Subject: Automatic depalletizer for canned food lines

We build packing lines for small and mid-sized canneries and need an automatic can depalletizer. Today two people clear every pallet by hand. We would build 12 a year, each to order, so ordinary workshop methods and spares from any dealer matter to us. Our customers expect a sound mid-priced machine.

Pallets are Euro pallets to EN 13698-1 (1,200 x 800 x 144 mm), brought in short end first by a hand truck 540 mm wide over its forks. We cannot dig a pit. A usual pallet has 13 layers of 96 cans, each 99 mm in diameter, 81 mm high and 620 g, and stands 1,210 mm high. Some loads are heavier, so allow 1,000 kg gross. A loose 1,180 x 820 mm card, 1 mm thick, lies on every layer. The machine must remove the cards and keep those of five pallets before anyone empties it.

Cans must leave upright, in single file, onto our conveyor, whose belt is 1,155 mm above the floor. We need 120 cans a minute while a pallet is being cleared.

There is room for 3.5 m along the line, 3.6 m in depth and 3.2 m in height. Keep the empty machine under 2,000 kg so that our forklift can place it. The halls have 400 V three-phase at 16 A, and 6 bar air.

Some customers will run empty, open cans, so no lubricant may drip into them. The halls are damp and the conveyors are hosed down.

People will reach in to clear fallen cans. If any one part fails, raised cans must be stopped within 100 mm. Each line has a guard fence with a two-channel stop loop, and the machine will stand inside it and must join that loop.

## Design

**Which should move, the head or the pallet?**

The last layer stands 144 mm above the pallet's underside, but the cans must leave at 1,155 mm. Every layer therefore has to end up at about the same height, and the last one has to rise by a metre.

One way is to leave the pallet on the floor and send a gripping head down. It would have to carry 96 loose cans, 59.5 kg, by side pressure or suction, and open cans offer no lid to suck on. The other way is to raise the pallet one layer at a time and push the top layer off sideways. The cans then never hang from anything, so I choose that.

A scissor table under the pallet would need a pit, or a ramp for the truck. Instead I hang a U-shaped frame from four chains in a tower. Its forks are 8 mm plates, 2 mm above the floor, lying under the pallet's outer bottom boards. They leave 600 mm between them for the 540 mm truck. If only the pallet's three outer blocks on each side carry, 4.9 kN acts 55 mm from the beam on 435 mm of plate, which gives 58 MPa. At rest, S355 would do.

The frame weighs about 131 kg, so with 1,000 kg the lift holds 11.1 kN. The load is not shared equally, because the chains are not symmetrical about the pallet. The front right one takes 31%, or 3.5 kN, against a breaking load of 28.9 kN. A heavier 16B chain links the front and rear shafts. It carries about 6 kN and breaks at 60 kN.

The 1,030 Nm gearmotor acts on a sprocket radius of 76 mm. Less 5% for the chains, that gives 12.8 kN at 103 mm/s. Its 28 Nm brake, through 108:1, holds 3,020 Nm against 844 Nm. Balancing the frame and half the load would save motor power, but needs about 630 kg of iron. That would break the 2,000 kg limit, so the lift has no counterweight.

The chains pull outside the forks and try to roll the two side beams inward. A solid 40 x 80 mm cross beam resists this. At its rear end it sees about 2.1 kNm, or 49 MPa. It is also the pallet's stop.

**If something in the lift fails**

Strong chains don't answer a broken key, link chain or brake. A second brake on the motor would sit above most of those failures. I put the catch between the frame and the posts instead: a saw-tooth rack on each post and a spring-loaded 24.8 mm bolt at each corner of the frame. The bolts ratchet as the lift rises. If it falls they land on square teeth at a pitch of 20 mm, without needing any signal.

Air draws the bolts back only for lowering. Then a slack-chain switch must first open the safety circuit and vent the air. Allowing 80 ms, the frame falls about 40 mm, plus up to one tooth, so 60 mm in all. By then a tooth passes in about 18 ms, and a 0.32 kg bolt under a 20 N spring needs about 17 ms for its 9 mm bite, so it may miss one, and then the next, which comes sooner. It needs a stronger spring; 80 N would halve its time. Room for it has still to be found, as a drawn bolt leaves only 5 mm behind it. On the racks the cross beam carries 43 MPa at rest. I estimate the shock at six times that after a 20 mm drop, which it survives. After 60 mm with the full 1,000 kg it is about ten times. In S355 the beam would stay bent, and so would the forks, at ten times their 58 MPa. The lift normally comes down with an empty pallet, but for a full one beam and forks are of S690QL, which yields at 690 MPa against about 430 and 580. Their welds, the side beams and the catch arms must still be worked out for the same shock. Frame and racks must be inspected after any arrest.

**Taking off the card, then the cans**

The card comes off first. A suction arm reaches in from the rear, lifts the card and turns it by 90°, because the rear posts stand 1,070 mm apart and the card is 1,180 mm long. Four cups of 42 N are ample for 0.6 kg. They press at only 1 bar, so they can land anywhere in their stroke.

The arm needs room, so the truss head that carries the sweep rises by 200 mm. Its side guides then clear the arm by about 30 mm. Two counterweights of 69 kg balance most of the head's estimated 180 kg. The 110 Nm hoist motor could lift the head without them, but they cut what a failed drive would let fall to about 42 kg. The head has no catch of its own. It needs one on each side, a short rack with a spring bolt that air draws back only for lowering.

With the head down, a blade travels 1,500 mm and pushes the layer to the left. At a friction of 0.4 the layer resists with 233 N, and the drive gives 1,230 N. Four padded clamps hold the layer below. The side pads can close to 734 mm, well inside a packed width of 792 mm. Two small grippers hold the card under the moving cans by its edge. An acetal plate on the left clamp bridges the gap to the belt.

The 1,200 mm wide belt takes a layer at 175 mm/s, then creeps at 45 mm/s. With eight rows, 100 mm apart, that feeds 3.6 cans a second into a lane 110 mm wide. The lane runs at 400 mm/s and can take four.

The pallet opening has a lifting door. When open, its skin stands at 1,260 mm, 40 mm over a usual stack on the forks. A load arrester with its own rope holds the door if its chain breaks.

**Twelve machines a year**

This number pays for no moulds or patterns. Posts, ties and trusses are S235 box section, sawn, drilled in jigs, welded and painted. Thin tube walls hold few threads, so nearly all their screws go into rivet nuts, and through-bolts pass spacer sleeves that keep the tube from crushing. Covers, hood and columns are 304 sheet, cut by laser and folded, which keeps each to one thickness and open bends. The catch housings are reamed after welding, because the heat would pull a finished bore out of round. The catch bolts are 42CrMo4. The lift's forks and cross beam are cut from S690QL plate, and the thick beam is preheated for welding. Gearmotors, chains, bearings, cylinders and controls are bought. Chains, bearings and clamp cylinders are standard sizes that any dealer can match. The gearmotors, the card arm's cylinders and rotary actuator, the modular belt, drum motor and load arrester are not, and a second source for each has still to be found.

Most cables to the top and the head climb inside the front posts. Cable carriers feed the door, the head and the card arm, and one hanging loop feeds the lift frame.

The tower is anchored first. The lift frame goes in from above, then come the clamps, the card compartment, the head and the door. The top beams and shafts close the tower, and the chains follow. Card arm, conveyors and cabinet come last. Jack screws level the lift's corners, and eccentric foot idlers take up chain slack. For work under the frame it is set down on the four bolts, with air and main switch locked off. A few grub screws and motor screws can be reached only from the side.

**Against the brief**

- **Pallet, truck and 1,000 kg:** met, but the way in is tight. The side beams stand 810 mm apart, which leaves the pallet 5 mm a side, with mitred ends to lead it in. The truck must carry a usual pallet between 10 and 50 mm above the floor, to pass over the forks and under the door. The floor under the forks must be flat within 2 mm. The worst chain has a factor of 8. The tallest possible stack is 1,240 mm, so a fourteenth layer won't fit.
- **120 cans a minute:** to be tested. This allows 48 s a layer. The moves add up to 35 s one after another, before settling and sensor delays.
- **Hand-over:** the height is met, as the lane's belt stands at 1,157 mm, 2 mm above yours. The lane's end cap stands 52 mm beyond the crown of its drum, about half a can, so the joint to your conveyor needs a transfer plate, and is missed without one. The plate's length has to be worked out from your end drum: how large is it? Whether eight rows turn into single file without jams or falls is to be tested.
- **Cards of five pallets:** room is met, as 65 cards make a 65 mm pile and the floor's high end lies 194 mm below the rim. Whether damp card slides down the slope is to be tested.
- **Space:** met, at about 3.1 x 3.3 x 2.88 m with the cabinet shut. Its door needs another 0.75 m in front when it is opened for service, and the truck's aisle at the pallet door comes on top. With the cabinet open the depth is 4.05 m, over your 3.6 m: can that floor be kept free?
- **Mass:** met on an estimate of 1,650 kg, to be weighed. The frame has no fork pockets or lifting eyes yet, so how your forklift takes hold of it is still open. It needs pockets for long forks at the low ties, 1.86 m from the cabinet's face to the back of the rear one, with the lift frame raised out of their way. Their place, and whether your forklift can carry the machine so far out, must be checked once the centre of gravity is worked out.
- **Supply:** met. The five mains motors total 3.4 kW and about 8.5 A, and all cylinders are rated at 6 bar.
- **No lubricant over cans:** met over the pallet once it is inside, where a sheet ceiling closes off the top drives and the sweep chains run about 160 mm outside the cans. The ceiling doesn't reach the start of the belt, where the door chain's drive sprocket and gearbox and one hoist chain hang, or the doorway, where the door chain hangs over each pallet as it comes in. Both chains are therefore maintenance-free ones that run dry and must never be greased. At both places the need is still missed. The door's gearbox can drip oil onto the belt, and oil from those of the lift and the hoist can run off their flat shelves, over the start of the belt and over the doorway. The door's gearbox needs a tray, whose place among the drives has to be worked out, and both shelves need rims.
- **Damp and hosing:** the belt, bed and outfeed are plastic and stainless steel, and the drip tray drains through a slot. The gearmotors of the belt and the sweep, which both sit beside the belt, are IP66 ones, and so is the door's. Missed at the cabinet, whose fan and outlet still need hose-proof hoods. The gearmotors of the lift and the hoist, at the top of the tower, are only IP55. Strong jets must be kept off them and off the cabinet. To be tested.
- **Stopping within 100 mm:** rising or standing, the bolts catch within 20 mm, which meets it only if the welds, side beams and catch arms bear the shock, and that is still to be worked out. It is missed while lowering. There it takes about 60 mm if the bolts catch the first tooth, and their springs are too weak to make sure of that. A runaway that keeps the chains taut doesn't trip their switches. The motor's encoder shows it if the brake fails, but not if a key or the link chain breaks, and there the target is missed. Each lift chain must drive an encoder on a safe speed monitor that vents the air, and the fall has then to be worked out. To be tested.
- **Stop loop:** met by a two-channel socket in series with the stop button. The tower's sides and the sweep drive are open, so the machine depends on your fence.
- **Cost:** not costed.

The model that follows doesn't have the lift's speed monitor and stronger bolt springs, the head's catches, the gearbox's tray, the shelves' rims, the cabinet's hoods, the transfer plate and the fork pockets yet. I won't release the machine until they are in it and the lift's welds, side beams and catch arms are worked out for the shock.

design.py (build123d, millimetres) builds the pieces and their assembly, and ends with product, the parts list, where each made piece names the folder of its shop programs. Its other words: bodies: what moves as one, the first standing still; joins: how the copies of a body hold; joints: a tree, each at 0 in the pose drawn; stops: copies that meet at the end of a range; couples: gears, screws, belts and cables; cables: drawn only; order: each copy with the way it comes from, and how far; show: about six seconds of the product at work; stands: false if it is held, hung or bolted down; mounted: what a wall, door or bench holds; yearly: how many are made in a year; spec: the ratings, loads, sizes and flows of such a product; drives: what moves each axis; tools: tool points with their payload. Part 1 of 7:

FILE: design.py
"""Automatic can depalletizer: a chain lift raises the pallet layer by layer, a truss head sweeps each layer onto a belt
and a suction arm turns the interlayer endways and carries it to the compartment at the rear."""

import functools
import math
from collections import defaultdict, namedtuple
from contextlib import contextmanager

from build123d import *


# Stock tube: width, height, wall
POST = (100, 50, 4)
TIE = (50, 50, 3)
TRUSS = (50, 50, 2.5)
LIGHT = (40, 40, 2.5)
LIFT_BEAM = (80, 80, 8)
DOOR_TUBE = (80, 40, 3.2)
RAIL_TUBE = (70, 50, 2)
LEG = (50, 50, 2)
LEG_TIE = (30, 30, 2)
ARM_TUBE = (30, 20, 2.5)
GUIDE_TUBE = (20, 40, 2)
SHEET_ARM = (40, 30, 3)
SHELF_ARM = (50, 50, 4)
HALF, SLIM = TIE[0] / 2, LIGHT[0] / 2
SKIN_T, PLATE_T, LUG_T, IDLER_PLATE_T, CRANK_T, ROLLER_PLATE_T, BOLT_PLATE_T = 1.5, 8, 6, 15, 12, 10, 12

# Tower
POST_X, POST_Y, POST_TOP = 585, 725, 2640
IN_X, OUT_X = POST_X - POST[0] / 2, POST_X + POST[0] / 2
IN_Y, OUT_Y = POST_Y - POST[1] / 2, POST_Y + POST[1] / 2
FOOT, FOOT_TOE = (100, 120, 10), (132, 45)
LOW_TIE_Z, MID_TIE_Z, TIE_Z = 145, 480, 1045
FRONT_UPRIGHT_X, CABINET_UPRIGHT_X = 380, 280
LEFT_TIE_X, LEFT_TIE_Z = -721, (260, 905)
REAR_TIE_Y, REAR_SPACER_X = 825, (-560, 610)
GUIDE_X, GUIDE_BAR, GUIDE_Z, GUIDE_SCREWS = 555, 20, (20, 2620), 5
GUIDE_STRIP_X, GUIDE_STRIP_Z, GUIDE_STRIP_T = (538, 572, 596), (90, 2435, 2560), 2  # it steps in beside the catch's rack and the beam's plate
ROLLER_D, ROLLER_PLAY = 50, 0.2
ROLLER_Y = IN_Y - GUIDE_STRIP_T - GUIDE_BAR - ROLLER_D / 2 - ROLLER_PLAY
CHEEK_X = 522  # inner face of the plates that carry the guide rollers
WALL_Z, FRONT_WALL_H, REAR_WALL_W, WALL_LIP, GUARD_Z, GUARD_LENGTH, GUARD_SCREWS = 1005, 840, 1270, 45, 130, 1155, (200, 770)
LUG, LUG_HOLE = (50, 40), 30
POWER_WAY, SIGNAL_WAY, HARNESS_HOLE, LARGE_HOLE = (579, 285, 2585), (560, 350, 2490), 24, 32  # x in the post, height in, height out
LEFT_POWER_WAY, HEAD_WAY_Z, CONVEYOR_WAY_Z, SWITCH_WAY_Z = (-576, 640, 2603), 1840, 330, 620
LEFT_WAY_X, LEFT_WAY_Z, STATION_WAY_Z = -830, 560, 1030
TIE_HOLE_X = (-505, -90)

# Roller chains to ISO 606: pitch, roller, inner width, plate height, plate thickness, pin
Chain = namedtuple("Chain", "pitch roller inner plate thick pin")
CHAIN_08B = Chain(12.7, 8.51, 7.75, 11.8, 1.6, 4.45)
CHAIN_12B = Chain(19.05, 12.07, 11.68, 16.1, 1.8, 5.72)
CHAIN_16B = Chain(25.4, 15.88, 17.02, 21, 3.5, 8.28)
Wheel = namedtuple("Wheel", "chain teeth width hub length")
LIFT_WHEEL = Wheel(CHAIN_12B, 25, 11.1, 80, 35)
LINK_WHEEL = Wheel(CHAIN_16B, 15, 16.2, 92, 40)
HEAD_WHEEL = Wheel(CHAIN_08B, 19, 7.2, 60, 28)
DOOR_WHEEL = Wheel(CHAIN_08B, 15, 7.2, 45, 28)
LIFT_R, HEAD_R, DOOR_R = (w.chain.pitch / 2 / math.sin(math.pi / w.teeth) for w in (LIFT_WHEEL, HEAD_WHEEL, DOOR_WHEEL))
HEAVY_SHAFT, SHAFT = 40, 25
KEYS = {HEAVY_SHAFT: (12, 8, 50, 5), SHAFT: (8, 7, 25, 4)}  # DIN 6885 A: width, height, length, depth in the shaft
DRIVE_KEY_LENGTH = {HEAVY_SHAFT: 100, SHAFT: 63}
BEARING_BOLTS = {HEAVY_SHAFT: 144, SHAFT: 99}  # UCFL208 and UCFL205
BEARING_FLANGE = {HEAVY_SHAFT: 15, SHAFT: 14}
GRUB, GRUB_END = {HEAVY_SHAFT: 8, SHAFT: 6}, {HEAVY_SHAFT: 8, SHAFT: 4.5}
RING_END, PILLOW_RING_END, IDLER_RING = {HEAVY_SHAFT: 51.2, SHAFT: 35.8}, 21, 24

# Top frame and hood
CHEEK_T, CHEEK_Y, CHEEK_FLANGE, ROOF_Z = 8, 795, 40, 2815
SHAFT_SLOT, TAIL_PLAY, ROOF_RIB_Y = 46, 1, (-100, 450)
BEAM_X, BEAM_Z, CROSS_BEAM_Y = OUT_X - POST[1] / 2, POST_TOP - POST[0] / 2, 25
BEAM_BOLT_X, BEAM_BOLT_Z = 600, (2465, 2510)
HOOD_X, HOOD_FRONT, HOOD_REAR, HOOD_BEVEL = (-835, 628), -850, 897, (52, 62)
CHEEK_WAY_Y, CHEEK_WAY_Z = (-125, 260), 2750  # cable holes
HOOD_APRON, ROOF_APRON = 170, 155
HATCH_Y, HATCH_H, HATCH_LIP = (-680, -410), 63, 30
SHELF_X, SHELF_Y, SHELF_Z, SHELF_T = (640, 840), (-700, -130), 2650, 15
BRACKET_Y, BRACKET_W = (-548, -170, 175), 80
LEFT_SHELF_X, LEFT_SHELF_Y, LEFT_ARM_Y = (-945, -750), (-775, -340), (-665, -375)
COLUMN_X, COLUMN, COLUMN_Z, COLUMN_T, COLUMN_R, COLUMN_STRIP = (-680, 462), (130, 93), (133, 2628), 2, 6, (20, 5)
COLUMN_LUG, COLUMN_BOLTS, COLUMN_LUG_Z = (36, 90), (22, 30), ((330, 900, 2430), (315, 1250, 2355))
STRIP_SCREW_X, STRIP_SCREW_Z = (COLUMN[0] - COLUMN_STRIP[0]) / 2 - COLUMN_T - COLUMN_R, [165 + 605 * k for k in range(5)]
CEILING_Y, CEILING_Z, CEILING_SLOPE, CEILING_LIP = (130, 790), 2536, 9, 12  # its flat middle lies under the cross beam
CEILING_NOTCHES = [(-530, -672), (-530, 672), (305, -755), (405, -505), (405, 598)]  # inner corners, for posts, column cap and chains
CEILING_LUG_AT = 270  # up the slope
CAP_X, CAP_Y, CAP_NOTCH, HOIST_BRACKET = (-150, 105), (-90, -15), (-56, 75, -58), (110, 80)

# Pallet lift
LIFT_TRAVEL = 1200
LIFT_CHAIN_X, LIFT_SHAFT_Y, LIFT_SHAFT_Z, FOOT_IDLER_Z, LINK_CHAIN_X = (-662, 508), 691, 2720, 95, -503
LIFT_MOTOR_X, LIFT_MOTOR_W, MOTOR_SHIM, MOTOR_HOLE = -757, 155, (40, 3), 16
FORK_Y, FORK_Z, LIFT_X, LIFT_CROSS_X, LIFT_CROSS_W, CHAIN_SLIDE = (300, 485), 10, (-690, 570), -622, 40, (50, 8, 80)
CHEEK_REACH, CHEEK_SHOULDER, CHEEK_TOP = 185, 100, 292
CHEEK_SADDLE = [(-64, CHEEK_SHOULDER), (-64, LIFT_BEAM[1]), (0, LIFT_BEAM[1]), (0, 0), (CHEEK_REACH, 0)]  # it is welded to the beam's side and top
SHORT_CHEEK = [*CHEEK_SADDLE, (CHEEK_REACH, CHEEK_SHOULDER), (152, CHEEK_SHOULDER), (135, CHEEK_TOP), (85, CHEEK_TOP)]
LONG_CHEEK = [*CHEEK_SADDLE, (CHEEK_REACH, 122), (285, 122), (285, CHEEK_TOP), (230, CHEEK_TOP)]  # it reaches over the foot idler to the chain's rear run
LIFT_PITCHES, ANCHOR_Z, ANCHOR_H, ANCHOR_T, ANCHOR_BOLTS, LEVELLING = 297, 225, 88, 10, (27, 20), 5  # the bolts stand beside the chain's line
JACK_LUG, JACK_LUG_Z, JACK_LENGTH, IDLER_THROW = (24, 12, 28), 280, 30, 5
ANCHOR_PINS = 2 * (LIFT_SHAFT_Z - FOOT_IDLER_Z) - (LIFT_PITCHES - LIFT_WHEEL.teeth) * CHAIN_12B.pitch  # between a taut chain's ends
ANCHOR_REACH, ANCHOR_EDGE, SLACK_SWITCH_Z, SLACK_SWITCH_LENGTH = JACK_LUG[2] / 2, 48, 313, 52  # the switch feels the third pin above the anchor's
RUN_Y = round(LIFT_SHAFT_Y - LIFT_R)  # the lift chains' inner runs, and beside them the hoist chains
CHAIN_COVER_Y, CHAIN_COVER_Z, CHAIN_COVER_T, CHAIN_COVER_R = RUN_Y - 22, (1100, 1540, 2535), 2, 4  # the lift's anchors rise to the middle height
LEFT_COVER, RIGHT_COVER, RIGHT_COVER_X = (103, 150), (32, 43), 486
COVER_SCREW_Z, COVER_BRACKET_Z, COVER_BRACKET_W, COVER_BRACKET_T = (1370, 2100, 2410), (1900, 2295), 60, 4
END_STOP, END_STOP_ARM, END_STOP_BOLTS, LIFT_BUFFER_Y, HOIST_BUFFER_Y = (40, 120, 20), (84, 45), (15, 60, 105), 656, 680

# Safety catch of the pallet lift
CATCH_Z, CATCH_STROKE, CATCH_BITE, CATCH_HOUSING, CATCH_ARM_T = 120, 15, 9, (45, 45, 85), 20
CATCH_BORE, CATCH_PLAY, CATCH_BOLT_LENGTH, CATCH_FLAT, CATCH_LAND = 25, 0.2, 80, (14, 8.5), 2  # the flat's length, and its depth under the axis
CATCH_SLOT, CATCH_SLOT_X = (26, 6.5, 6.5), 40  # length, width, depth; its middle from the bolt's tail
CATCH_CYLINDER_LENGTH, CATCH_HOLES, CATCH_STUD = 50, 28, 12
RACK_T, RACK_DEPTH, RACK_Z, RACK_PITCH, RACK_WELD, TOOTH_DEPTH, TOOTH_RAMP, TOOTH_ROOT = 20, 25, 90, 20, 5, 12, 35, 1.5
RACK_LENGTH, TOOTH_SLOPE = LIFT_TRAVEL + RACK_PITCH, math.tan(math.radians(TOOTH_RAMP))
CATCH_Y = IN_Y - RACK_DEPTH + CATCH_BITE - CATCH_STROKE  # the housing's mouth, with which the drawn-back bolt is flush
CATCH_ROD_OUT, CATCH_REACH = CATCH_HOUSING[2] + CATCH_STROKE - CATCH_BOLT_LENGTH, CATCH_Y - FORK_Y[1]
CATCH_ARM = [(-35, CHEEK_SHOULDER), (-35, LIFT_BEAM[1]), (0, LIFT_BEAM[1]), (0, 0), (70, 0), (140, 88), (CATCH_REACH, 88), (CATCH_REACH, 142), (90, 142)]

# Head and its hoist
HOIST_TRAVEL, HOIST_OVERRUN = 200, 5
SIDE_TRUSS_Y = POST_Y - 6  # the side trusses run clear of the right column
HEAD_Z, SIDE_TOP_Z, INNER_Y, HEAD_END_X = 1435, 2370, 510, -1200
BUFFER_D, BUFFER_H = 30, 20
BUFFER_Z = HEAD_Z - HALF - BUFFER_H
SIDE_MID_X, SIDE_FOOT, SIDE_RUN = -60, 435, 245
RIGHT_TRUSS_X, RIGHT_TRUSS_Z, RIGHT_TRUSS_Y, RIGHT_UPRIGHT_Y, RIGHT_FOOT = 605, (1385, 2030), 690, 610, 545
LEFT_TRUSS_X, LEFT_TRUSS_Z, LEFT_FOOT, APEX = -770, 2040, 455, 62
BRACE_RUN, CROSS_BAR_X, STUB_X = 320, (-380, 60), (-380, 330)
SCREEN_Y, SCREEN_Z, SCREEN_LIP = 470, (1490, 1760), 60
SCREEN_HOLES = [(245, 1700), (233, 1665), (257, 1665), (245, 1630), (245, 1595)]
HOIST_SHAFT_Z, HOIST_IDLER_Y, HOIST_MOTOR_W = 2735, -758, 110
HOIST_SHAFT_Y = (-INNER_Y - HEAD_R, RUN_Y - HEAD_R)
WEIGHT, WEIGHT_TOP, WEIGHT_OFFSET, CHAIN_SPREAD, SLIDER_T = (60, 70, 2100), 2560, -30, IDLER_RING / 2, 10
WEIGHT_X, WEIGHT_Y = [x + WEIGHT_OFFSET for x in COLUMN_X], HOIST_IDLER_Y - HEAD_R
CRANK = (-22, 34)  # from the hoist idlers to their stub, which passes in front of the lift sprocket
BOSS_D, EYE_HEIGHT, WEIGHT_EYE_Z = 30, 330, 2597
HOIST_BAR, HOIST_ANCHOR_Z, HOIST_ANCHOR_BOLTS = (30, 30, 62), (-10, 40), (36, 61)
HOIST_PIN_Z = LEFT_TRUSS_Z - HOIST_BAR[1] / 2 + EYE_HEIGHT
DEFLECTOR_Y, DEFLECTOR_Z = HEAD_R - RUN_Y, 2610
SENSOR_ROD_X, SENSOR_ROD, ROD_TAB = -620, (16, 340), 130
SENSOR_PLATE, SENSOR_PLATE_Y, SENSOR_PLATE_Z = (165, 235), -52, 1367

# Sweep
SWEEP_TRAVEL = 1500
TRACK, TRACK_X, TRACK_ROLLER_D, SWEEP_STOP = (40, 30, 4), (-1190, 578), 30, (25, 30, 50)
TRACK_Z = HEAD_Z - HALF - TRACK[0] / 2
TRACK_ROLLER_Z = TRACK_Z - TRACK[0] / 2 + TRACK[2] + TRACK_ROLLER_D / 2
PILLOW_Y, PILLOW_PAD_T, SHIM_T = 640, 15, 2
PILLOW_H, PILLOW_FOOT, PILLOW_BOLTS = 36.5, 15, 105  # UCP205
SWEEP_SHAFT_X, SWEEP_IDLER_X, SWEEP_CHAIN_Y = HEAD_END_X - PILLOW_PAD_T - SHIM_T - PILLOW_H, 480, 570
BLADE_X, BLADE_Y, BLADE_Z, BLADE_T = 625, 390, 1171, 4
BLADE_STAY, BLADE_STAY_Y = (140, 40), -60
TROLLEY_X, TROLLEY_Y, TROLLEY_Z, TROLLEY_ROLLER_X, DOG_X, DOG_Z = 605, 489, 1332, (400, 552), 402, 1354
DOG_PINS = 3 * CHAIN_08B.pitch
SIDE_GUIDE_Y, SIDE_GUIDE_Z, HANGER_X = 420, 1215, (-1175, 618)
WORM_W, WORM_BOLTS = 110, (42, 30)

# Clamps; depths are measured outward from the open pad's face, heights from the ties
DECK_Z = 1168  # the level at which a layer is swept: 2 above the dead plate, as the lift stops within 2
PALLET = (1200, 800, 144)  # Euro pallet, EN 13698-1
CLAMP_STROKE, LONG_STROKE, GRIP_STROKE = 80, 125, 20  # the long pads close to 734, well inside a packed layer's 792
CLAMP_LONG, CLAMP_SHORT, CLAMP_TOP, CLAMP_FLANGE, CLAMP_T = 1030, 780, 115, 56, 3
CLAMP_LOW, CLAMP_AXIS = 65, 82  # plates and rods pass 6 above the lift's beams when the last layer is at the deck
PAD_T, PAD_HOLE, BRACKET_FRONT, BRACKET_BACK = 8, 16, 12, 20
BRACKET, BRACKET_HEAD = (700, 60, 35), (430, 109)  # width, below and above the bolts; width and height of the raised middle
LEFT_SETBACK, LEFT_WEB_LOW = TIE[0], -15  # the left clamp's cylinder lies under the belt, and its web stays behind the lift's cross beam
CLAMP_Y, DATUM_X = FORK_Y[1] + 7, 4 - PALLET[0] / 2  # the left clamp ends its stroke at the datum
CLAMP_ARM, CLAMP_BOLTS, ROD_SPREAD = 270, 45, 170
ROD_D, ROD_SPARE, BUSH, BUSH_BORE, BUSH_SCREWS = 16, 45, (45, 35), 16.1, 15.5
CLAMP_COVER_X, CLAMP_COVER_Z, COVER_STAY, COVER_STAY_X = (5 - IN_X, IN_X - 5), (1073, 1240), (30, 10, 180), (-380, 0, 380)
HOSE_HOLE_Z, LAYER_EYE_Z = 1132, 1184
CYLINDER_HOLES, GRIP_HOLES = 32.5, 22  # ISO 21287, bores 32 and 20
GRIP_AT, GRIP_DEPTH, JAW_T, DEAD_PLATE = 445, 35, 5, (150, 6, 800)
JAW_BACK, EDGE_BACK = 2, 4  # the jaws and the dead plate stand so far behind the pad's face
JAW_TIP, JAW_RAMP, JAW_RAMP_DEPTH = 20, 20, 16  # the ramps' angle, and how far back they reach
DEAD_BEVELS = [((DEAD_PLATE[0], 1), (DEAD_PLATE[0] - 40, DEAD_PLATE[1])), ((0, 4), (8, DEAD_PLATE[1]))]  # from the edge to the top

# Door
DOOR_TRAVEL = 1200
DOOR_X, DOOR_Y, DOOR_Z = 696, 705, (60, 1330)
SKIN_X, SKIN_Y, SKIN_Z, BULGE, BULGE_Y = DOOR_X + DOOR_TUBE[0] / 2, 735, (60, 1298), 50, (145, 655)
SKIN_SCREW_Z, SPACER_Y, BUMPER_Z = (120, 1245), 115, 240
RAIL_X, RAIL_Y, RAIL_TOP, DOOR_TRACK, RAIL_LUG_Z = OUT_X + RAIL_TUBE[0] / 2, 780, 2628, (70, 40, 3), (250, 1300, 2300)
REAR_RAIL_BOLT_Z = (1960, 2090)  # the rear door post's upper lugs are bolted through the tower's post
RAIL_LUG_T = RAIL_Y - RAIL_TUBE[1] / 2 - OUT_Y
SHOE, SHOE_Z = (62, 45, 80), (180, 1220)
DOOR_CHAIN_X, DOOR_CHAIN_Y, DOOR_WHEEL_Z, DOOR_MOTOR_X, TAIL_X = 757, -82, 2715, -800, (-770, POST_X + CHEEK_T)
DOOR_MOTOR_Y, DOOR_PIN_Z = DOOR_CHAIN_Y + 52, 1370
TAIL_Z, TAIL_LENGTH = round(DOOR_WHEEL_Z - DOOR_R), 150
KEEPER_T, KEEPER_BORE, KEEPER_BOLTS, STOP_LINK, SLACK_SENSOR_X = 12, 75, 52, (20, 13), -680
ROPE_AT, ARRESTER, ARRESTER_BOLTS, DOOR_SWITCH_X, DOOR_SWITCH_Z = (684, -655), (180, 56), (195, 14), 617, 700
CARRIER_X, CARRIER_R, CARRIER_TOP, CARRIER, CARRIER_LINK, CARRIER_WALL = 762, 65, 2692, (34, 22), 30, 3
CARRIER_SCREWS, CARRIER_LUG = 27, (130, 80)
DOOR_CARRIER_Y, CARRIER_CHEEK = BRACKET_Y[2] - 2 * CARRIER_R, (2, 1)  # the long leg; the wall and the play of its end bracket's cheeks
HEAD_CARRIER_Y, HEAD_CARRIER_LEGS, BAY_CARRIER_LEGS, TROUGH, TROUGH_Y = -650, (440, 50), (620, 250), (82, 38, 2), (790, 1550)
STATION_X, STATION_Z, STATION_H, STATION_MOUNT = 660, 1142, 165, (80, 20, 2)
SWITCH_BRACKET_Z, SWITCH_BRACKET_H, FLAG_H, AIR_UNIT_Z = (110, 1095), 85, 40, 2530

# Interlayer compartment and sheet carrier
BAY_X, BAY_END_Y, BAY_RAIL_Z, HOOP_Z, BAY_LOW_Z, BAY_FOOT_Z, BAY_FLOOR_Z = (-771, 610), 2160, 1180, 1640, 960, 420, 479
FLOOR_SLOPE, FLOOR_BARS, BAR_NOTCH = ((26, 0), (1268, 527)), [270 * k for k in range(1, 5)], (-24, 42)  # the bars' places along the slope
BAY_Y = REAR_TIE_Y + HALF + SLIM
SLOPE_Z, BAY_RAIL_Y, BAY_BOLT_Z = (455, 985), (620, 810), (560, 940)
SHEET_TRAVEL, SHEET_STROKE = (-200, 1050), 150
PORTAL_Y, PORTAL_LOW_Z, SLIDE_OFFSET, SLIDE_TOP = 1060, 1590, 108, 70
RODLESS_LENGTH, RODLESS_CAP, RODLESS_SLIDE, RODLESS_SEAT = 1514, 32, 200, 48
LIFTER_X, LIFTER_Y, LIFTER_H, LIFTER_RODS, LIFTER_BOLTS, YOKE_BOLTS = 110, 990, 210, 39, (49, 17), (48, 15)
SWIVEL_Y, SWIVEL_Z, SWIVEL_H, SWIVEL_BOLTS, TABLE_SCREWS, SHEET_TURN = 280, 1350, 54, 38, 21.5, 90
SPIDER_T, CUP_H, CUP_GIVE, LIFTER_PLATE_T, REGULATOR_X = 6, 40, 4, 12, -60
CUPS = [(x - LIFTER_X, y - SWIVEL_Y - SHEET_TRAVEL[0]) for x, y in ((330, 170), (-330, 170), (-330, -170), (330, -170))]  # from the swivel
BUMPER_X = (-620, 310)

# Conveyors
BELT_TOP, BELT_T, BELT_W, BELT_PITCH, ROLL_D = 1158, 8, 1200, 25.4, 50
ROLL_X, ROLL_Z = (-1995, -815), BELT_TOP - BELT_T - ROLL_D / 2
DRUM_X, DRUM_Z, DRUM_D = -1345, 930, 120
WHEEL_PITCH, DRUM_TUBE, DRUM_TUBE_Y, SNUB_TAKE_UP = 125, (40, 40, 3), 604, 40
DRUM_Y = STRIP_Y = [WHEEL_PITCH * (k + 0.5) for k in range(-5, 5)]
SNUB_X, SNUB_Z = DRUM_D / 2 + BELT_T + ROLL_D / 2, ROLL_Z - ROLL_D - BELT_T
SIDE_Y, SIDE_T, SIDE_X, SIDE_LOW, KERB_TOP, KERB_LENGTH = 651, 4, (-2030, -700), 945, BELT_TOP + 22, 1225
BED_ROD_X, TIE_ROD_AT, STRIP = [-1800 + 195 * k for k in range(5)], (-1825, 985), (30, 12.5)
LEG_X, LEG_Y, LEG_Z, LEG_TIE_Z, LEG_BOLT_Z, FOOT_THREAD = (-1975, -1110), 690, (120, 930), 500, (985, 1035), 16
NOSE_X, NOSE_BAR, EDGE_TUBE = -756, 30, (48, 20, 2)
TOWER_LUG_Z, OUTFEED_LUG_Z, LINE_PLATE_Z = 975, 1080, 800
OUTFEED_X, OUTFEED_W, OUTFEED_Y, OUTFEED_D, OUTFEED_T = -2093, 110, (-815, 650), 74, 3
TRANSFER_X, TRANSFER_DROP, SPINDLE_FLATS, SPINDLE_END = (-2040, -2012), 0.5, 14, 12  # belt, transfer plate and outfeed each lie a step lower
TAKE_UP = (OUTFEED_Y[1] - OUTFEED_Y[0], 0, 29, 9, 4)  # the slot in which the tail drum is set
OUTFEED_Z = BELT_TOP - 2 * TRANSFER_DROP - OUTFEED_T - OUTFEED_D / 2
OUTFEED_ENDS, OUTFEED_LOW, END_CAP, END_CAP_SCREWS, RIM_LENGTH = (-48, 1510), -140, (29, 160), (25, 80), 155  # from the drum motor's axis
TRAY, TRAY_Y, TRAY_LAP, TRAY_LIP, TRAY_T = (145, 115), -762, 27, 80, 2

# Cabinet and controls
CABINET, CABINET_Z, CABINET_LIP = (760, 242, 600), 425, 20
CABINET_TOP, CABINET_FRONT = CABINET_Z + CABINET[2], -OUT_Y - CABINET[1]
LID, LID_OUT, LOCK_X, LOCK_Z, HINGE_Z = (750, 590, 16), 18, -335, (525, 925), (500, 950)
PANEL_HOLE = 22.3  # IEC 60947-5-1
STOP_AT, SCREEN_AT, SWITCH_AT, PLUG_AT = (-230, -893), (-14, -885), (217, -877), (329, -842)
BUTTON_X, BUTTON_Y = 140, (-937, -877, -817)
DIN_Z, GLAND_Y, INLET_AT, GUARD_SOCKET_AT = (840, 660, 505), -795, (-290, -860), (200, -860)
GLAND_X, LARGE_GLAND_X = [18 + 36 * k for k in range(8)] + [-250], [-210 + 46 * k for k in range(5)]
INLET_SCREWS, INLET_HOLE, EARTH_X, EARTH_Y = 30, 48, 320, (-900, -800)
MOUNTING_T, MOUNTING_Z, DIN_GAP = 2.5, (560, 950), 10
VENT, VENT_HOLE, VENT_SCREWS, VENT_Y, VENT_Z = 120, 110, 52.5, -865, (530, 920)
BEACON_AT, BEACON_ARM_T, AIR_BLOCK_X = (-820, -960, 2505), 5, -40
HINGE_AT = (CABINET[0] / 2 + 1, CABINET_FRONT - 5)
STAND_W, STAND_T, STAND_SCREWS, TAB_SCREWS, STAND_KNEE, STAND_AIM, STAND_EYE = 26, 3, (17, 33), (60, 80), 80, 30, 120

# The load
CAN, CAN_ROWS, CAN_GRAMS, INTERLAYER = (99, 81), (12, 8), 620, (1180, 820, 1)

STEEL, STRONG, STAINLESS, SHEET_STEEL, ACETAL = "mild steel S235", "structural steel S355", "stainless steel 304", "steel DC01", "acetal (POM)"
BLUE, YELLOW, GREY, CREAM, BRIGHT = "#173f86 paint", "#e2b02c paint", "#dddcd6 paint", "#f0e4c8 paint", "stainless steel"
BLACK, WHITE = "black plastic", "white plastic"
X, Y, Z = Vector(1, 0, 0), Vector(0, 1, 0), Vector(0, 0, 1)
SIDES = (-1, 1)
ON_BASE = (Align.CENTER, Align.CENTER, Align.MIN)
PITCH = {4: 0.7, 5: 0.8, 6: 1, 8: 1.25, 10: 1.5, 12: 1.75, 14: 2, 16: 2}
CLEARANCE = {4: 4.5, 5: 5.5, 6: 6.6, 8: 9, 10: 11, 12: 13.5, 14: 15.5, 16: 17.5}
HEXAGON = {5: (8, 3.5, 4.7), 6: (10, 4, 5.2), 8: (13, 5.3, 6.8), 10: (16, 6.4, 8.4), 12: (18, 7.5, 10.8), 14: (21, 8.8, 12.8), 16: (24, 10, 14.8)}  # flats, head, nut
WASHERS = {10: (10.5, 2), 12: (13, 2.5)}  # bore, thickness
RIVET_NUTS = {5: (7, 11, 5.5), 6: (9, 13, 6.5), 8: (11, 15, 8)}  # hole, length as set, thread
SCREW_LENGTHS = (12, 16, 20, 25, 30, 35, 40, 45, 50, 60)
TAP_ROOM, DRILL_POINT = 2, 0.3  # pitches drilled past a thread; a drill's point over its diameter
TURNED_EDGE, SHAFT_LEAD = 0.5, 0.4
SINK = 2.24  # ISO 10642 head diameter over thread diameter

# ---------------------------------------------------------------- features that many pieces share

# A hole is stated once, with the screw or fitting that needs it, and is drilled in every piece that it passes.
Bore = namedtuple("Bore", "start way d depth pitch sink")
PIECES, HOLES, KEYWAYS = {}, defaultdict(list), defaultdict(list)


def at(x, y, z, along=X, up=Z):
    """The place of a piece whose own x runs along, and whose own z runs up."""
    return Location(Plane((x, y, z), x_dir=along, z_dir=up))


def pointing(point, way):
    return Location(Plane(Vector(point), x_dir=Y if abs(Vector(way).X) > 0.9 else X, z_dir=way))


def title(make, *size):
    name = make.__name__.removeprefix("make_").replace("_", " ").capitalize()
    return f"{name} M{'x'.join(map(str, size))}" if size else name


def made(material, finish):
    """Lists a piece that the shop makes, and drills its holes."""
    def listed(make):
        PIECES[title(make)] = {"folder": make.__name__.removeprefix("make_"), "material": material, "finish": finish}

        @functools.wraps(make)
        def drilled():
            sizes = defaultdict(list)
            for start, way, *size in HOLES[title(make)]:
                sizes[tuple(size)].append(pointing(start, way))
            with BuildPart() as piece:
                add(make())
                for (d, depth, pitch, sink), mouths in sizes.items():
                    core, drilled_depth = (d - pitch) / 2, depth + TAP_ROOM * pitch
                    with Locations(*mouths):
                        Cylinder(d / 2, depth, align=ON_BASE, mode=Mode.SUBTRACT)
                        if sink:
                            Cone(sink / 2, 0, sink / 2, align=ON_BASE, mode=Mode.SUBTRACT)
                        if pitch:
                            Cylinder(core, drilled_depth, align=ON_BASE, mode=Mode.SUBTRACT)
                    if pitch:
                        with Locations(*[mouth * Pos(0, 0, drilled_depth) for mouth in mouths]):
                            Cone(core, 0, DRILL_POINT * 2 * core, align=ON_BASE, mode=Mode.SUBTRACT)
            return piece.part
        return drilled
    return listed


def bought(sold_as, material, finish, grams, *threads, **more):
    """Lists a piece that is bought."""
    def listed(make):
        PIECES[title(make)] = {"bought": sold_as, "material": material, "finish": finish, "grams": grams, **more}
        if threads:
            PIECES[title(make)]["threads"] = list(threads)
        return make
    return listed


def male(d, start, end, pitch=None):
    return {"male": True, "d": d, "pitch": pitch or PITCH[d], "from": list(start), "to": list(end)}


def female(d, start, end, pitch=None):
    return {**male(d, start, end, pitch), "male": False}


def span(ends):
    return ends[1] - ends[0]


def corners(x, y):
    return [(sx * x, sy * y) for sx in SIDES for sy in SIDES]


def oblong(x0, x1, y0, y1):
    return [(x0, y0), (x1, y0), (x1, y1), (x0, y1)]


def centred(w, h):
    return oblong(-w / 2, w / 2, -h / 2, h / 2)


def disc(d, z0, z1, *spots, mode=Mode.ADD):
    """A round boss or bore along z."""
    with Locations(*[(x, y, z0) for x, y in spots or [(0, 0)]]):
        Cylinder(d / 2, z1 - z0, align=ON_BASE, mode=mode)


def peg(d, start, way, length, mode=Mode.ADD):
    """A round boss or bore in any direction."""
    with Locations(pointing(start, way)):
        Cylinder(d / 2, length, align=ON_BASE, mode=mode)


def block(x0, x1, y0, y1, z0, z1, mode=Mode.ADD):
    with Locations((x0, y0, z0)):
        Box(x1 - x0, y1 - y0, z1 - z0, align=Align.MIN, mode=mode)


def tube(size, length, start=0, end=0):
    """Box section along x, with its ends mitred by start and end degrees."""
    w, h, wall = size
    first, last = (w * math.tan(math.radians(mitre)) for mitre in (start, end))
    with BuildPart() as piece:
        with BuildSketch(Plane.YZ.offset(-w)):
            RectangleRounded(w, h, 2 * wall)
            RectangleRounded(w - 2 * wall, h - 2 * wall, wall, mode=Mode.SUBTRACT)
        extrude(amount=length + 2 * w)
        with BuildSketch():
            Polygon((-first, -w), (length - last, -w), (length + last, w), (first, w), align=None)
        extrude(amount=h, both=True, mode=Mode.INTERSECT)
    return piece.part


def slant(run, rise):
    """Length and both mitres of a strut between two parallel faces."""
    lean = math.degrees(math.atan2(run, rise))
    return math.hypot(run, rise), lean, lean


def profile(outline, length):
    """A length of solid section along x."""
    with BuildPart() as piece:
        with BuildSketch(Plane.YZ):
            Polygon(*outline, align=None)
        extrude(amount=length, dir=X)
    return piece.part


def bar(w, h, length):
    return profile(centred(w, h), length)


def channel(size, length):
    """A channel along x with its back on z = 0."""
    w, h, wall = size
    with BuildPart() as piece:
        block(0, length, -w / 2, w / 2, 0, h)
        block(0, length, wall - w / 2, w / 2 - wall, wall, h, Mode.SUBTRACT)
    return piece.part


def rod(d, length, keyways=None):
    """Round bar along x. A shaft has keyways on top, and each sawn end is deburred to a lead-in."""
    with BuildPart() as piece:
        peg(d, (0, 0, 0), X, length)
        if keyways:
            chamfer(piece.edges().filter_by(GeomType.CIRCLE), SHAFT_LEAD)
        for x, long in keyways or ():
            with BuildSketch(Plane.XY.offset(d / 2 - KEYS[d][3])):
                with Locations((x, 0)):
                    SlotOverall(long, KEYS[d][0])
            extrude(amount=d, mode=Mode.SUBTRACT)
    return piece.part


def turned(d, length, bore=0):
    """A faced and chamfered round along z."""
    with BuildPart() as piece:
        disc(d, 0, length)
        if bore:
            disc(bore, 0, length, mode=Mode.SUBTRACT)
        chamfer(piece.edges().filter_by(GeomType.CIRCLE), TURNED_EDGE)
    return piece.part


def plate(t, outline, corner=3, holes=(), slots=()):
    """A cut plate on z = 0; holes are (x, y, d), slots (x, y, length, width, corner radius)."""
    with BuildPart() as piece:
        with BuildSketch() as blank:
            Polygon(*outline, align=None)
            if corner:
                fillet(blank.vertices(), corner)
            for x, y, d in holes:
                with Locations((x, y)):
                    Circle(d / 2, mode=Mode.SUBTRACT)
            for x, y, long, wide, r in slots:
                with Locations((x, y)):
                    RectangleRounded(long, wide, r, mode=Mode.SUBTRACT)
        extrude(amount=t, dir=Z)
    return piece.part


def folded(t, path, length, radius=0):
    """Sheet folded to a path, and long in z. The metal lies to the left of the path."""
    radius = radius or (1.5 * t if t >= 3 else 2)
    face = [Vector(p) for p in path]
    lefts = [Z.cross(b - a).normalized() for a, b in zip(face, face[1:])]
    pairs = list(zip(lefts[:1] + lefts, lefts + lefts[-1:]))
    back = [p + (a + b) * (t / (1 + a.dot(b))) for p, (a, b) in zip(face, pairs)]
    with BuildPart() as piece:
        with BuildSketch() as section:
            Polygon(*[(p.X, p.Y) for p in face + back[::-1]], align=None)
            for p, q, (a, b) in list(zip(face, back, pairs))[1:-1]:
                inner, outer = (q, p) if a.cross(b).Z > 0 else (p, q)
                fillet(section.vertices().sort_by_distance(inner)[0], radius)
                fillet(section.vertices().sort_by_distance(outer)[0], radius + t)
        extrude(amount=length, dir=Z)
    return piece.part


def stepped(*steps, bore=0):
    """A round piece along z from steps of (diameter, from, to)."""
    with BuildPart() as piece:
        for d, z0, z1 in steps:
            disc(d, z0, z1)
        if bore:
            disc(bore, min(s[1] for s in steps), max(s[2] for s in steps), mode=Mode.SUBTRACT)
    return piece.part


# ---------------------------------------------------------------- tower

@made(STEEL, BLUE)
def make_front_left_post():
    return tube(POST, POST_TOP - FOOT[2])


@made(STEEL, BLUE)
def make_front_right_post():
    """The harness climbs inside it."""
    return tube(POST, POST_TOP - FOOT[2])


@made(STEEL, BLUE)
def make_rear_left_post():
    return tube(POST, POST_TOP - FOOT[2])


@made(STEEL, BLUE)
def make_rear_right_post():
    return tube(POST, POST_TOP - FOOT[2])


@made(STEEL, BLUE)
def make_foot_plate():
    """With a hole for an M16 floor anchor, a drain under the post, and a toe on which the lift's cheek lands"""
    half = [(FOOT_TOE[0] / 2, HALF - FOOT[1]), (FOOT_TOE[0] / 2, HALF - FOOT[1] + FOOT_TOE[1]), (FOOT[0] / 2, -HALF), (FOOT[0] / 2, HALF)]
    return plate(FOOT[2], half + [(-x, y) for x, y in half[::-1]], holes=[(0, -70, 18), (0, 0, 12)])


@made(STEEL, BLUE)
def make_front_tie():
    return tube(TIE, 2 * IN_X)


@made(STEEL, BLUE)
def make_low_front_tie():
    return tube(TIE, IN_X + FRONT_UPRIGHT_X + HALF)


@made(STEEL, BLUE)
def make_middle_front_tie():
    return tube(TIE, IN_X + FRONT_UPRIGHT_X - HALF)


@made(STEEL, BLUE)
def make_front_stub():
    return tube(TIE, IN_X - FRONT_UPRIGHT_X - HALF)


@made(STEEL, BLUE)
def make_front_upright():
    return tube(TIE, TIE_Z - LOW_TIE_Z - 2 * HALF)


@made(STEEL, BLUE)
def make_cabinet_upright():
    return tube(TIE, TIE_Z - MID_TIE_Z - 2 * HALF)


@made(STEEL, BLUE)
def make_rear_spacer():
    return tube(TIE, REAR_TIE_Y - HALF - OUT_Y)


@made(STEEL, BLUE)
def make_rear_tie():
    return tube(TIE, span(BAY_X) + 2 * HALF)


@made(STEEL, BLUE)
def make_rear_upright():
    return tube(TIE, TIE_Z - LOW_TIE_Z - 2 * HALF)


@made(STEEL, BLUE)
def make_left_stub():
    return tube(TIE, -OUT_X - LEFT_TIE_X - HALF)


@made(STEEL, BLUE)
def make_left_tie():
    return tube(TIE, OUT_Y + REAR_TIE_Y + HALF)


@made(STEEL, BLUE)
def make_clamp_upright():
    return tube(TIE, TIE_Z - LEFT_TIE_Z[1] + TIE[1] + 5)


@made(STEEL, BLUE)
def make_front_clamp_arm():
    return tube(TIE, IN_Y - CLAMP_Y - BRACKET_BACK - BOLT_PLATE_T)


@made(STEEL, BLUE)
def make_rear_clamp_arm():
    return tube(TIE, REAR_TIE_Y - HALF - CLAMP_Y - BRACKET_BACK - BOLT_PLATE_T)


@made(STEEL, BLUE)
def make_bolt_plate():
    return plate(BOLT_PLATE_T, centred(2 * CLAMP_BOLTS + 40, TIE[1]))


@made(STEEL, BLUE)
def make_foot_idler_plate():
    return plate(IDLER_PLATE_T, oblong(-17, OUT_Y - LIFT_SHAFT_Y - 5, -30, 30))


@made(STEEL, BLUE)
def make_buffer_lug():
    return plate(PLATE_T, oblong(0, 45, -20, 20))


@made(STEEL, BLUE)
def make_conveyor_lug():
    return plate(PLATE_T, oblong(-20, 20, 0, 65))


@made(STAINLESS, BRIGHT)
def make_guide_bar():
    return bar(GUIDE_BAR, GUIDE_BAR, span(GUIDE_Z))


@made(STAINLESS, BRIGHT)
def make_guide_strip():
    """It lies under the guide bar, and keeps the rollers' flanges off the post's paint."""
    (inner, stepped_in, outer), (low, shoulder, top) = GUIDE_STRIP_X, GUIDE_STRIP_Z
    rack_side, rack_top = POST_X - RACK_T / 2 - RACK_WELD, RACK_Z + RACK_LENGTH + RACK_WELD
    outline = [(inner, low), (rack_side, low), (rack_side, rack_top), (outer, rack_top), (outer, shoulder), (stepped_in, shoulder), (stepped_in, top), (inner, top)]
    return plate(GUIDE_STRIP_T, [(z - low, x - GUIDE_X) for x, z in outline])


def chain_cover(path):
    """It screens the chains from the cans. Where the lift's anchor passes, the flange on y = 0 is cut away."""
    low, anchor_top, top = CHAIN_COVER_Z
    with BuildPart() as piece:
        add(folded(CHAIN_COVER_T, path, top - low, CHAIN_COVER_R))
        Box(4 * LEFT_COVER[0], 4 * CHAIN_COVER_R, anchor_top - low, align=ON_BASE, mode=Mode.SUBTRACT)
    return piece.part


@made(STAINLESS, BRIGHT)
def make_front_left_cover():
    return chain_cover([(0, -LEFT_COVER[1]), (0, 0), (-LEFT_COVER[0], 0)])


@made(STAINLESS, BRIGHT)
def make_rear_left_cover():
    return chain_cover([(-LEFT_COVER[0], 0), (0, 0), (0, LEFT_COVER[1])])


@made(STAINLESS, BRIGHT)
def make_right_cover():
    flange, web = RIGHT_COVER
    return chain_cover([(flange, 0), (0, 0), (0, -web), (flange, -web)])


@made(STAINLESS, BRIGHT)
def make_cover_bracket():
    """It holds a right chain cover to its post, between the ways of the head's rollers"""
    return folded(COVER_BRACKET_T, [(0, LEFT_COVER[1] - RIGHT_COVER[1]), (0, 0), (IN_X - RIGHT_COVER_X - 6, 0)], COVER_BRACKET_W)


@made(SHEET_STEEL, "#3a3733 paint")
def make_left_wall():
    return plate(SKIN_T, oblong(-460, 460, -20, span(LEFT_TIE_Z) + 75))


@made(STAINLESS, BRIGHT)
def make_front_wall():
    return folded(SKIN_T, [*[(CLAMP_Y + BRACKET_BACK + SKIN_T - IN_Y, y) for y in (-48, 0)], (0, 0), (0, 788)], FRONT_WALL_H)


@made(STAINLESS, BRIGHT)
def make_rear_wall():
    """Its sloping top leads the interlayer into the compartment."""
    return folded(SKIN_T, [(-WALL_LIP, 1005), (0, 950), (0, 0)], REAR_WALL_W)


# ---------------------------------------------------------------- pallet lift

@made(STRONG, BLUE)
def make_lift_beam():
    """Its mitred end leads the pallet in."""
    return tube(LIFT_BEAM, span(LIFT_X), 0, 45)


@made("structural steel S690QL", BLUE)
def make_lift_cross_beam():
    """It stops the pallet, and keeps the beams from rolling under the chains' pull."""
    return bar(LIFT_CROSS_W, LIFT_BEAM[1], 2 * (FORK_Y[1] - LIFT_BEAM[0]))


@made("structural steel S690QL", BLUE)
def make_fork():
    """It lies under the pallet's outer bottom board."""
    return plate(PLATE_T, centred(PALLET[0], span(FORK_Y)), corner=20)


@made(STRONG, BLUE)
def make_roller_cheek():
    """Its top meets the end stop."""
    return plate(ROLLER_PLATE_T, [*CHEEK_SADDLE, (CHEEK_REACH, CHEEK_SHOULDER)])


@made(STRONG, BLUE)
def make_front_lift_cheek():
    """It carries a chain's anchor, and on the right a guide roller too."""
    return plate(ROLLER_PLATE_T, SHORT_CHEEK)


@made(STRONG, BLUE)
def make_rear_lift_cheek():
    return plate(ROLLER_PLATE_T, LONG_CHEEK)

@made(STRONG, "zinc steel")
def make_lift_anchor():
    """Both ends of a lift chain are pinned to it. Its slots let a jack screw level that corner, and its edge carries the slack chain switch."""
    aside, spread = ANCHOR_BOLTS
    slots = [(aside, side * spread, CLEARANCE[10], CLEARANCE[10] + 2 * LEVELLING, 5) for side in SIDES]
    return plate(ANCHOR_T, oblong(-12, ANCHOR_EDGE, -ANCHOR_H / 2, ANCHOR_H / 2), slots=slots)


@made(STRONG, BLUE)
def make_jack_lug():
    """Its jack screw stands on a chain's anchor, and so carries that corner of the lift."""
    return bar(*JACK_LUG)


@made(STEEL, BLUE)
def make_end_stop():
    """Bolted to a post, it holds a buffer over the lift or the head."""
    (wide, high, thick), (reach, arm) = END_STOP, END_STOP_ARM
    return plate(thick, [(-wide / 2, 0), (reach, 0), (reach, arm), (wide / 2, arm), (wide / 2, high), (-wide / 2, high)])


# ---------------------------------------------------------------- head

@made(STEEL, BLUE)
def make_side_bar():
    return tube(TRUSS, 2 * CHEEK_X)


@made(STEEL, BLUE)
def make_sensor_bar():
    return tube(TRUSS, 2 * CHEEK_X)


@made(STEEL, BLUE)
def make_side_diagonal():
    return tube(TRUSS, *slant(SIDE_RUN, SIDE_TOP_Z - HEAD_Z - 2 * HALF))


@made(STEEL, BLUE)
def make_roller_plate():
    return plate(ROLLER_PLATE_T, oblong(-90, HALF, -HALF, HALF))


@made(STEEL, BLUE)
def make_head_stub():
    return tube(TRUSS, SIDE_TRUSS_Y - INNER_Y - 2 * HALF)


@made(STEEL, BLUE)
def make_right_stub():
    return tube(TRUSS, RIGHT_UPRIGHT_Y + 5 - INNER_Y - HALF)


@made(STEEL, BLUE)
def make_front_runner():
    return tube(TRUSS, RIGHT_TRUSS_X - HEAD_END_X - 3 * HALF)


@made(STEEL, BLUE)
def make_rear_runner():
    return tube(TRUSS, RIGHT_TRUSS_X - HEAD_END_X - 3 * HALF)


@made(STEEL, BLUE)
def make_cross_bar():
    return tube(TRUSS, 2 * (INNER_Y - HALF))


@made(STEEL, BLUE)
def make_left_bottom_bar():
    return tube(TRUSS, 2 * (INNER_Y - HALF))


@made(STEEL, BLUE)
def make_end_bar():
    return tube(TRUSS, 2 * IN_Y)


@made(STEEL, BLUE)
def make_cantilever():
    return tube(TRUSS, LEFT_TRUSS_X + HALF - HEAD_END_X)


@made(STEEL, BLUE)
def make_brace():
    return tube(TRUSS, math.hypot(BRACE_RUN, BRACE_RUN), 45, -45)


@made(STEEL, BLUE)
def make_left_upright():
    return tube(TRUSS, LEFT_TRUSS_Z - HEAD_Z - 2 * HALF)


@made(STEEL, BLUE)
def make_king_post():
    return tube(TRUSS, LEFT_TRUSS_Z - HEAD_Z - 2 * HALF)


@made(STEEL, BLUE)
def make_left_top_bar():
    return tube(TRUSS, 2 * OUT_Y)


@made(STEEL, BLUE)
def make_left_diagonal():
    return tube(LIGHT, *slant(LEFT_FOOT - APEX, LEFT_TRUSS_Z - HEAD_Z - 2 * HALF))


@made(STEEL, BLUE)
def make_right_bottom_bar():
    return tube(TRUSS, 2 * RIGHT_TRUSS_Y)


@made(STEEL, BLUE)
def make_right_top_bar():
    return tube(TRUSS, 2 * RIGHT_TRUSS_Y)


@made(STEEL, BLUE)
def make_right_upright():
    return tube(TRUSS, span(RIGHT_TRUSS_Z) - 2 * HALF)


@made(STEEL, BLUE)
def make_right_diagonal():
    return tube(LIGHT, *slant(RIGHT_FOOT - APEX, span(RIGHT_TRUSS_Z) - 2 * HALF))


@made(STEEL, BLUE)
def make_hoist_bar():
    """It reaches from the left truss behind a chain cover, and takes a hoist chain's tension bolt"""
    return bar(*HOIST_BAR)


@made(STEEL, BLUE)
def make_hoist_lug():
    return plate(ROLLER_PLATE_T, oblong(HOIST_ANCHOR_BOLTS[0] - 14, SIDE_TRUSS_Y - HALF - RUN_Y, -SLIM, SLIM))


@made(STRONG, "zinc steel")
def make_hoist_anchor():
    """A right hoist chain is pinned to its nose, and its slots level that corner of the head"""
    (low, high), end = HOIST_ANCHOR_Z, HOIST_ANCHOR_BOLTS[1] + 13
    slots = [(x, SIDE_TOP_Z - HOIST_PIN_Z, CLEARANCE[8], CLEARANCE[8] + 2 * LEVELLING, 4) for x in HOIST_ANCHOR_BOLTS]
    return plate(LUG_T, [(-8, low), (end, low), (end, high), (24, high), (8, 8), (-8, 8)], slots=slots)


@made(STAINLESS, BRIGHT)
def make_rod_tab():
    """Two nuts set it on the sensor rod, at the height that the packs need."""
    return plate(STAND_T, oblong(-18, ROD_TAB + 15, -18, 18), holes=[(0, 0, CLEARANCE[SENSOR_ROD[0]])])


@made(STAINLESS, BRIGHT)
def make_sensor_plate():
    """It holds a photocell over the layer's right end."""
    long, wide = SENSOR_PLATE
    return plate(STAND_T, oblong(0, long, -wide / 2, wide / 2), slots=[(long / 2 + 15, y, 90, 12, 5) for y in (-70, 0, 70)])


@made(STEEL, BLUE)
def make_idler_boss():
    return turned(BOSS_D, SWEEP_CHAIN_Y - IDLER_RING / 2 - INNER_Y - HALF)


@made(STEEL, BLUE)
def make_pillow_pad():
    return plate(PILLOW_PAD_T, centred(45, 140))


@made(STAINLESS, BRIGHT)
def make_pillow_shim():
    """A thicker or thinner one sets the sweep chain's tension."""
    return plate(SHIM_T, centred(38, 140))


@made(STEEL, BLUE)
def make_sweep_motor_plate():
    return plate(PLATE_T, [(-60, -45), (140, -45), (140, 45), (-60, 45), (-60, 15), (16, 15), (16, -15), (-60, -15)], corner=6, slots=[(x, y, 15, 9, 4) for x, y in corners(*WORM_BOLTS)])


@made(STAINLESS, BRIGHT)
def make_sweep_track():
    return channel(TRACK, span(TRACK_X))


@made(STAINLESS, BRIGHT)
def make_head_screen():
    return folded(2, [(0, 0), (0, span(SCREEN_Z)), (-SCREEN_LIP, span(SCREEN_Z))], 2 * SCREEN_Y)


@made(STAINLESS, BRIGHT)
def make_head_duct():
    return folded(SKIN_T, [(55, 25), (55, 52), (0, 52), (0, 0)], 2 * SCREEN_Y)


@made(STEEL, BLUE)
def make_carrier_lug():
    """A cable carrier's travelling end is screwed to it"""
    return plate(LUG_T, oblong(0, CARRIER_LUG[0], -CARRIER_LUG[1] / 2, CARRIER_LUG[1] / 2))


@made(STAINLESS, BRIGHT)
def make_side_guide():
    return tube(GUIDE_TUBE, span(HANGER_X) + 28)


@made(STAINLESS, BRIGHT)
def make_long_hanger():
    return turned(ROD_D, HEAD_Z - HALF - SIDE_GUIDE_Z - GUIDE_TUBE[1] / 2)


@made(STAINLESS, BRIGHT)
def make_short_hanger():
    return turned(ROD_D, RIGHT_TRUSS_Z[0] - HALF - SIDE_GUIDE_Z - GUIDE_TUBE[1] / 2)


# ---------------------------------------------------------------- sweep

@made(STAINLESS, BRIGHT)
def make_trolley_beam():
    return tube(LIGHT, 2 * TROLLEY_Y)


@made(STAINLESS, BRIGHT)
def make_trolley_cheek():
    return plate(ROLLER_PLATE_T, [(-230, -20), (0, -20), (0, 20), (-33, 20), (-33, 73), (-230, 73)])


@made(STAINLESS, BRIGHT)
def make_trolley_arm():
    return plate(PLATE_T, oblong(-25, 25, 0, 85))


@made(STAINLESS, BRIGHT)
def make_chain_dog():
    """Both ends of a sweep chain are pinned to it."""
    return plate(LUG_T, oblong(-25, 25, 0, 50))


@made(STAINLESS, BRIGHT)
def make_blade():
    """It is set back from the trolley, and comes down 25 behind the pallet's end."""
    high = TROLLEY_Z - SLIM - BLADE_T - BLADE_Z
    return folded(BLADE_T, [(TROLLEY_X - LIGHT[0] + 5 - BLADE_X, high), (0, high), (0, 0)], 2 * BLADE_Y)


@made(STAINLESS, BRIGHT)
def make_blade_stay():
    """It stiffens the middle of the blade's flange against the trolley's beam; its holes let it be washed out."""
    (wide, high), deep = BLADE_STAY, BLADE_X + BLADE_T - TROLLEY_X
    return folded(STAND_T, [(0, -wide / 2), (deep, -wide / 2), (deep, wide / 2), (0, wide / 2)], high)


@made(STAINLESS, BRIGHT)
def make_sweep_stop():
    return bar(*SWEEP_STOP)


@made(STAINLESS, BRIGHT)
def make_sweep_shaft():
    return rod(SHAFT, PILLOW_Y + HALF + OUT_Y + PLATE_T + WORM_W - 10, KEYWAYS["Sweep shaft"])


# ---------------------------------------------------------------- top frame, drives and covers

@made(STEEL, BLUE)
def make_left_beam():
    return tube(POST, 2 * (IN_Y - PLATE_T))


@made(STEEL, BLUE)
def make_right_beam():
    return tube(POST, 2 * (IN_Y - PLATE_T))


@made(STEEL, BLUE)
def make_beam_plate():
    return plate(PLATE_T, oblong(-35, HALF, -150, 50))


@made(STEEL, BLUE)
def make_cross_beam():
    return tube(POST, 2 * (POST_X - PLATE_T))


@made(STEEL, BLUE)
def make_cross_plate():
    return plate(PLATE_T, centred(130, POST[0]))


def top_cheek(side):
    """It carries the shafts' bearings and, on its flange, the hood. The door chain and its tail tube pass through it."""
    high, window = ROOF_Z - POST_TOP, CHEEK_Y - side * DOOR_CHAIN_Y
    with BuildPart() as piece:
        add(folded(CHEEK_T, [(CHEEK_FLANGE, high), (0, high), (0, 0)], 2 * CHEEK_Y))
        with BuildSketch(Plane.YZ):
            with Locations((TAIL_Z + TAIL_PLAY - POST_TOP, window)):
                RectangleRounded(ARM_TUBE[1] + 2 * TAIL_PLAY, ARM_TUBE[0] + 2 * TAIL_PLAY, 4)
            with Locations((round(DOOR_WHEEL_Z + DOOR_R) - POST_TOP, window)):
                Circle(15)
            if side < 0:  # each lift shaft goes in through a slot, with its sprockets and bearings on it
                with Locations(*[(LIFT_SHAFT_Z - POST_TOP, end) for end in (0, 2 * CHEEK_Y)]):
                    SlotCenterToCenter(2 * (CHEEK_Y - LIFT_SHAFT_Y), SHAFT_SLOT, rotation=90)
        extrude(amount=CHEEK_T, mode=Mode.SUBTRACT)
    return piece.part


@made(STEEL, BLUE)
def make_left_cheek():
    return top_cheek(-1)


@made(STEEL, BLUE)
def make_right_cheek():
    return top_cheek(1)


@made(STEEL, BLUE)
def make_left_idler_stub():
    return turned(BOSS_D, -POST_X - CHEEK_T - WEIGHT_X[0] - IDLER_RING - CRANK_T)


@made(STEEL, BLUE)
def make_right_idler_stub():
    return turned(BOSS_D, POST_X - WEIGHT_X[1] - IDLER_RING - CRANK_T)


@made(STEEL, BLUE)
def make_idler_crank():
    return plate(CRANK_T, [(-20, -20), (20, -20), (20, 20), (0, 54), (-42, 54), (-42, 14)], corner=10)


@made(STEEL, BLUE)
def make_left_deflector_stub():
    return turned(BOSS_D, -OUT_X - WEIGHT_X[0] - IDLER_RING)


@made(STEEL, BLUE)
def make_right_deflector_stub():
    return turned(BOSS_D, POST_X - PLATE_T - WEIGHT_X[1] - IDLER_RING)


@made(SHEET_STEEL, BLUE)
def make_ceiling():
    """A shallow pan that closes the top frame from below, and keeps the drives' grease off the cans."""
    middle, edge = CEILING_Y
    rise = span(CEILING_Y) * math.tan(math.radians(CEILING_SLOPE))
    half = [(middle, 0), (edge, rise), (edge, rise + CEILING_LIP)]
    with BuildPart() as piece:
        with Locations(at(1 - POST_X, 0, 0, Y, X)):
            add(folded(SKIN_T, [(-y, z) for y, z in half[::-1]] + half, 2 * (POST_X - 1), 2 * SKIN_T))
        with BuildSketch():
            with Locations(*[(x + math.copysign(middle, x) * 2, y + math.copysign(middle, y) * 2) for x, y in CEILING_NOTCHES]):
                Rectangle(4 * middle, 4 * middle)
        extrude(amount=2 * rise, mode=Mode.SUBTRACT)
    return piece.part


@made(STEEL, BLUE)
def make_shelf_arm():
    return tube(SHELF_ARM, -OUT_X - LEFT_SHELF_X[0] - 10)


@made(STAINLESS, BRIGHT)
def make_left_shelf():
    return plate(SHELF_T, oblong(0, span(LEFT_SHELF_X), 0, span(LEFT_SHELF_Y)))


@made(STAINLESS, BRIGHT)
def make_right_shelf():
    return plate(SHELF_T, oblong(0, span(SHELF_X), 0, span(SHELF_Y)))


@made(STEEL, BLUE)
def make_shelf_bracket():
    return folded(CHEEK_T, [(155, 0), (0, 0), (0, -100)], BRACKET_W)


@made(STEEL, BLUE)
def make_door_motor_plate():
    return plate(PLATE_T, oblong(-KEEPER_BOLTS - 14, -POST_X - CHEEK_T - DOOR_MOTOR_X, POST_TOP - DOOR_WHEEL_Z, 44), holes=[(0, 0, 32)])


@made(STEEL, BLUE)
def make_door_idler_plate():
    return plate(IDLER_PLATE_T, [(0, 0), (60, 0), (155, 50), (155, 100), (0, 100)])


@made(STEEL, BLUE)
def make_tail_tube():
    """Its mouth strips the door chain off the sprocket, and its bore is too low for the links to fold"""
    return tube(ARM_TUBE, span(TAIL_X))


@made(STEEL, BLUE)
def make_fixing_lug():
    return plate(LUG_T, oblong(0, LUG_HOLE + 14, -15, 15))


@made(STEEL, "zinc steel")
def make_chain_keeper():
    """It shrouds the door chain 1 outside its plates, so that no roller can leave the teeth, and hands the tail to its tube"""
    side = KEEPER_BOLTS + 12
    with BuildPart() as piece:
        add(plate(KEEPER_T, oblong(-side, TAIL_X[0] - DOOR_MOTOR_X - 2, -side, KEEPER_BOLTS), corner=6))
        with BuildSketch():
            with Locations((side / 2, 0)):
                SlotCenterToCenter(side, KEEPER_BORE)
        extrude(amount=KEEPER_T, mode=Mode.SUBTRACT)
    return piece.part


@made("steel C45", "zinc steel")
def make_front_lift_shaft():
    return rod(HEAVY_SHAFT, POST_X - 2 - LIFT_MOTOR_X + LIFT_MOTOR_W - 10, KEYWAYS["Front lift shaft"])


@made("steel C45", "zinc steel")
def make_rear_lift_shaft():
    return rod(HEAVY_SHAFT, POST_X - 2 - LIFT_CHAIN_X[0] + 20, KEYWAYS["Rear lift shaft"])
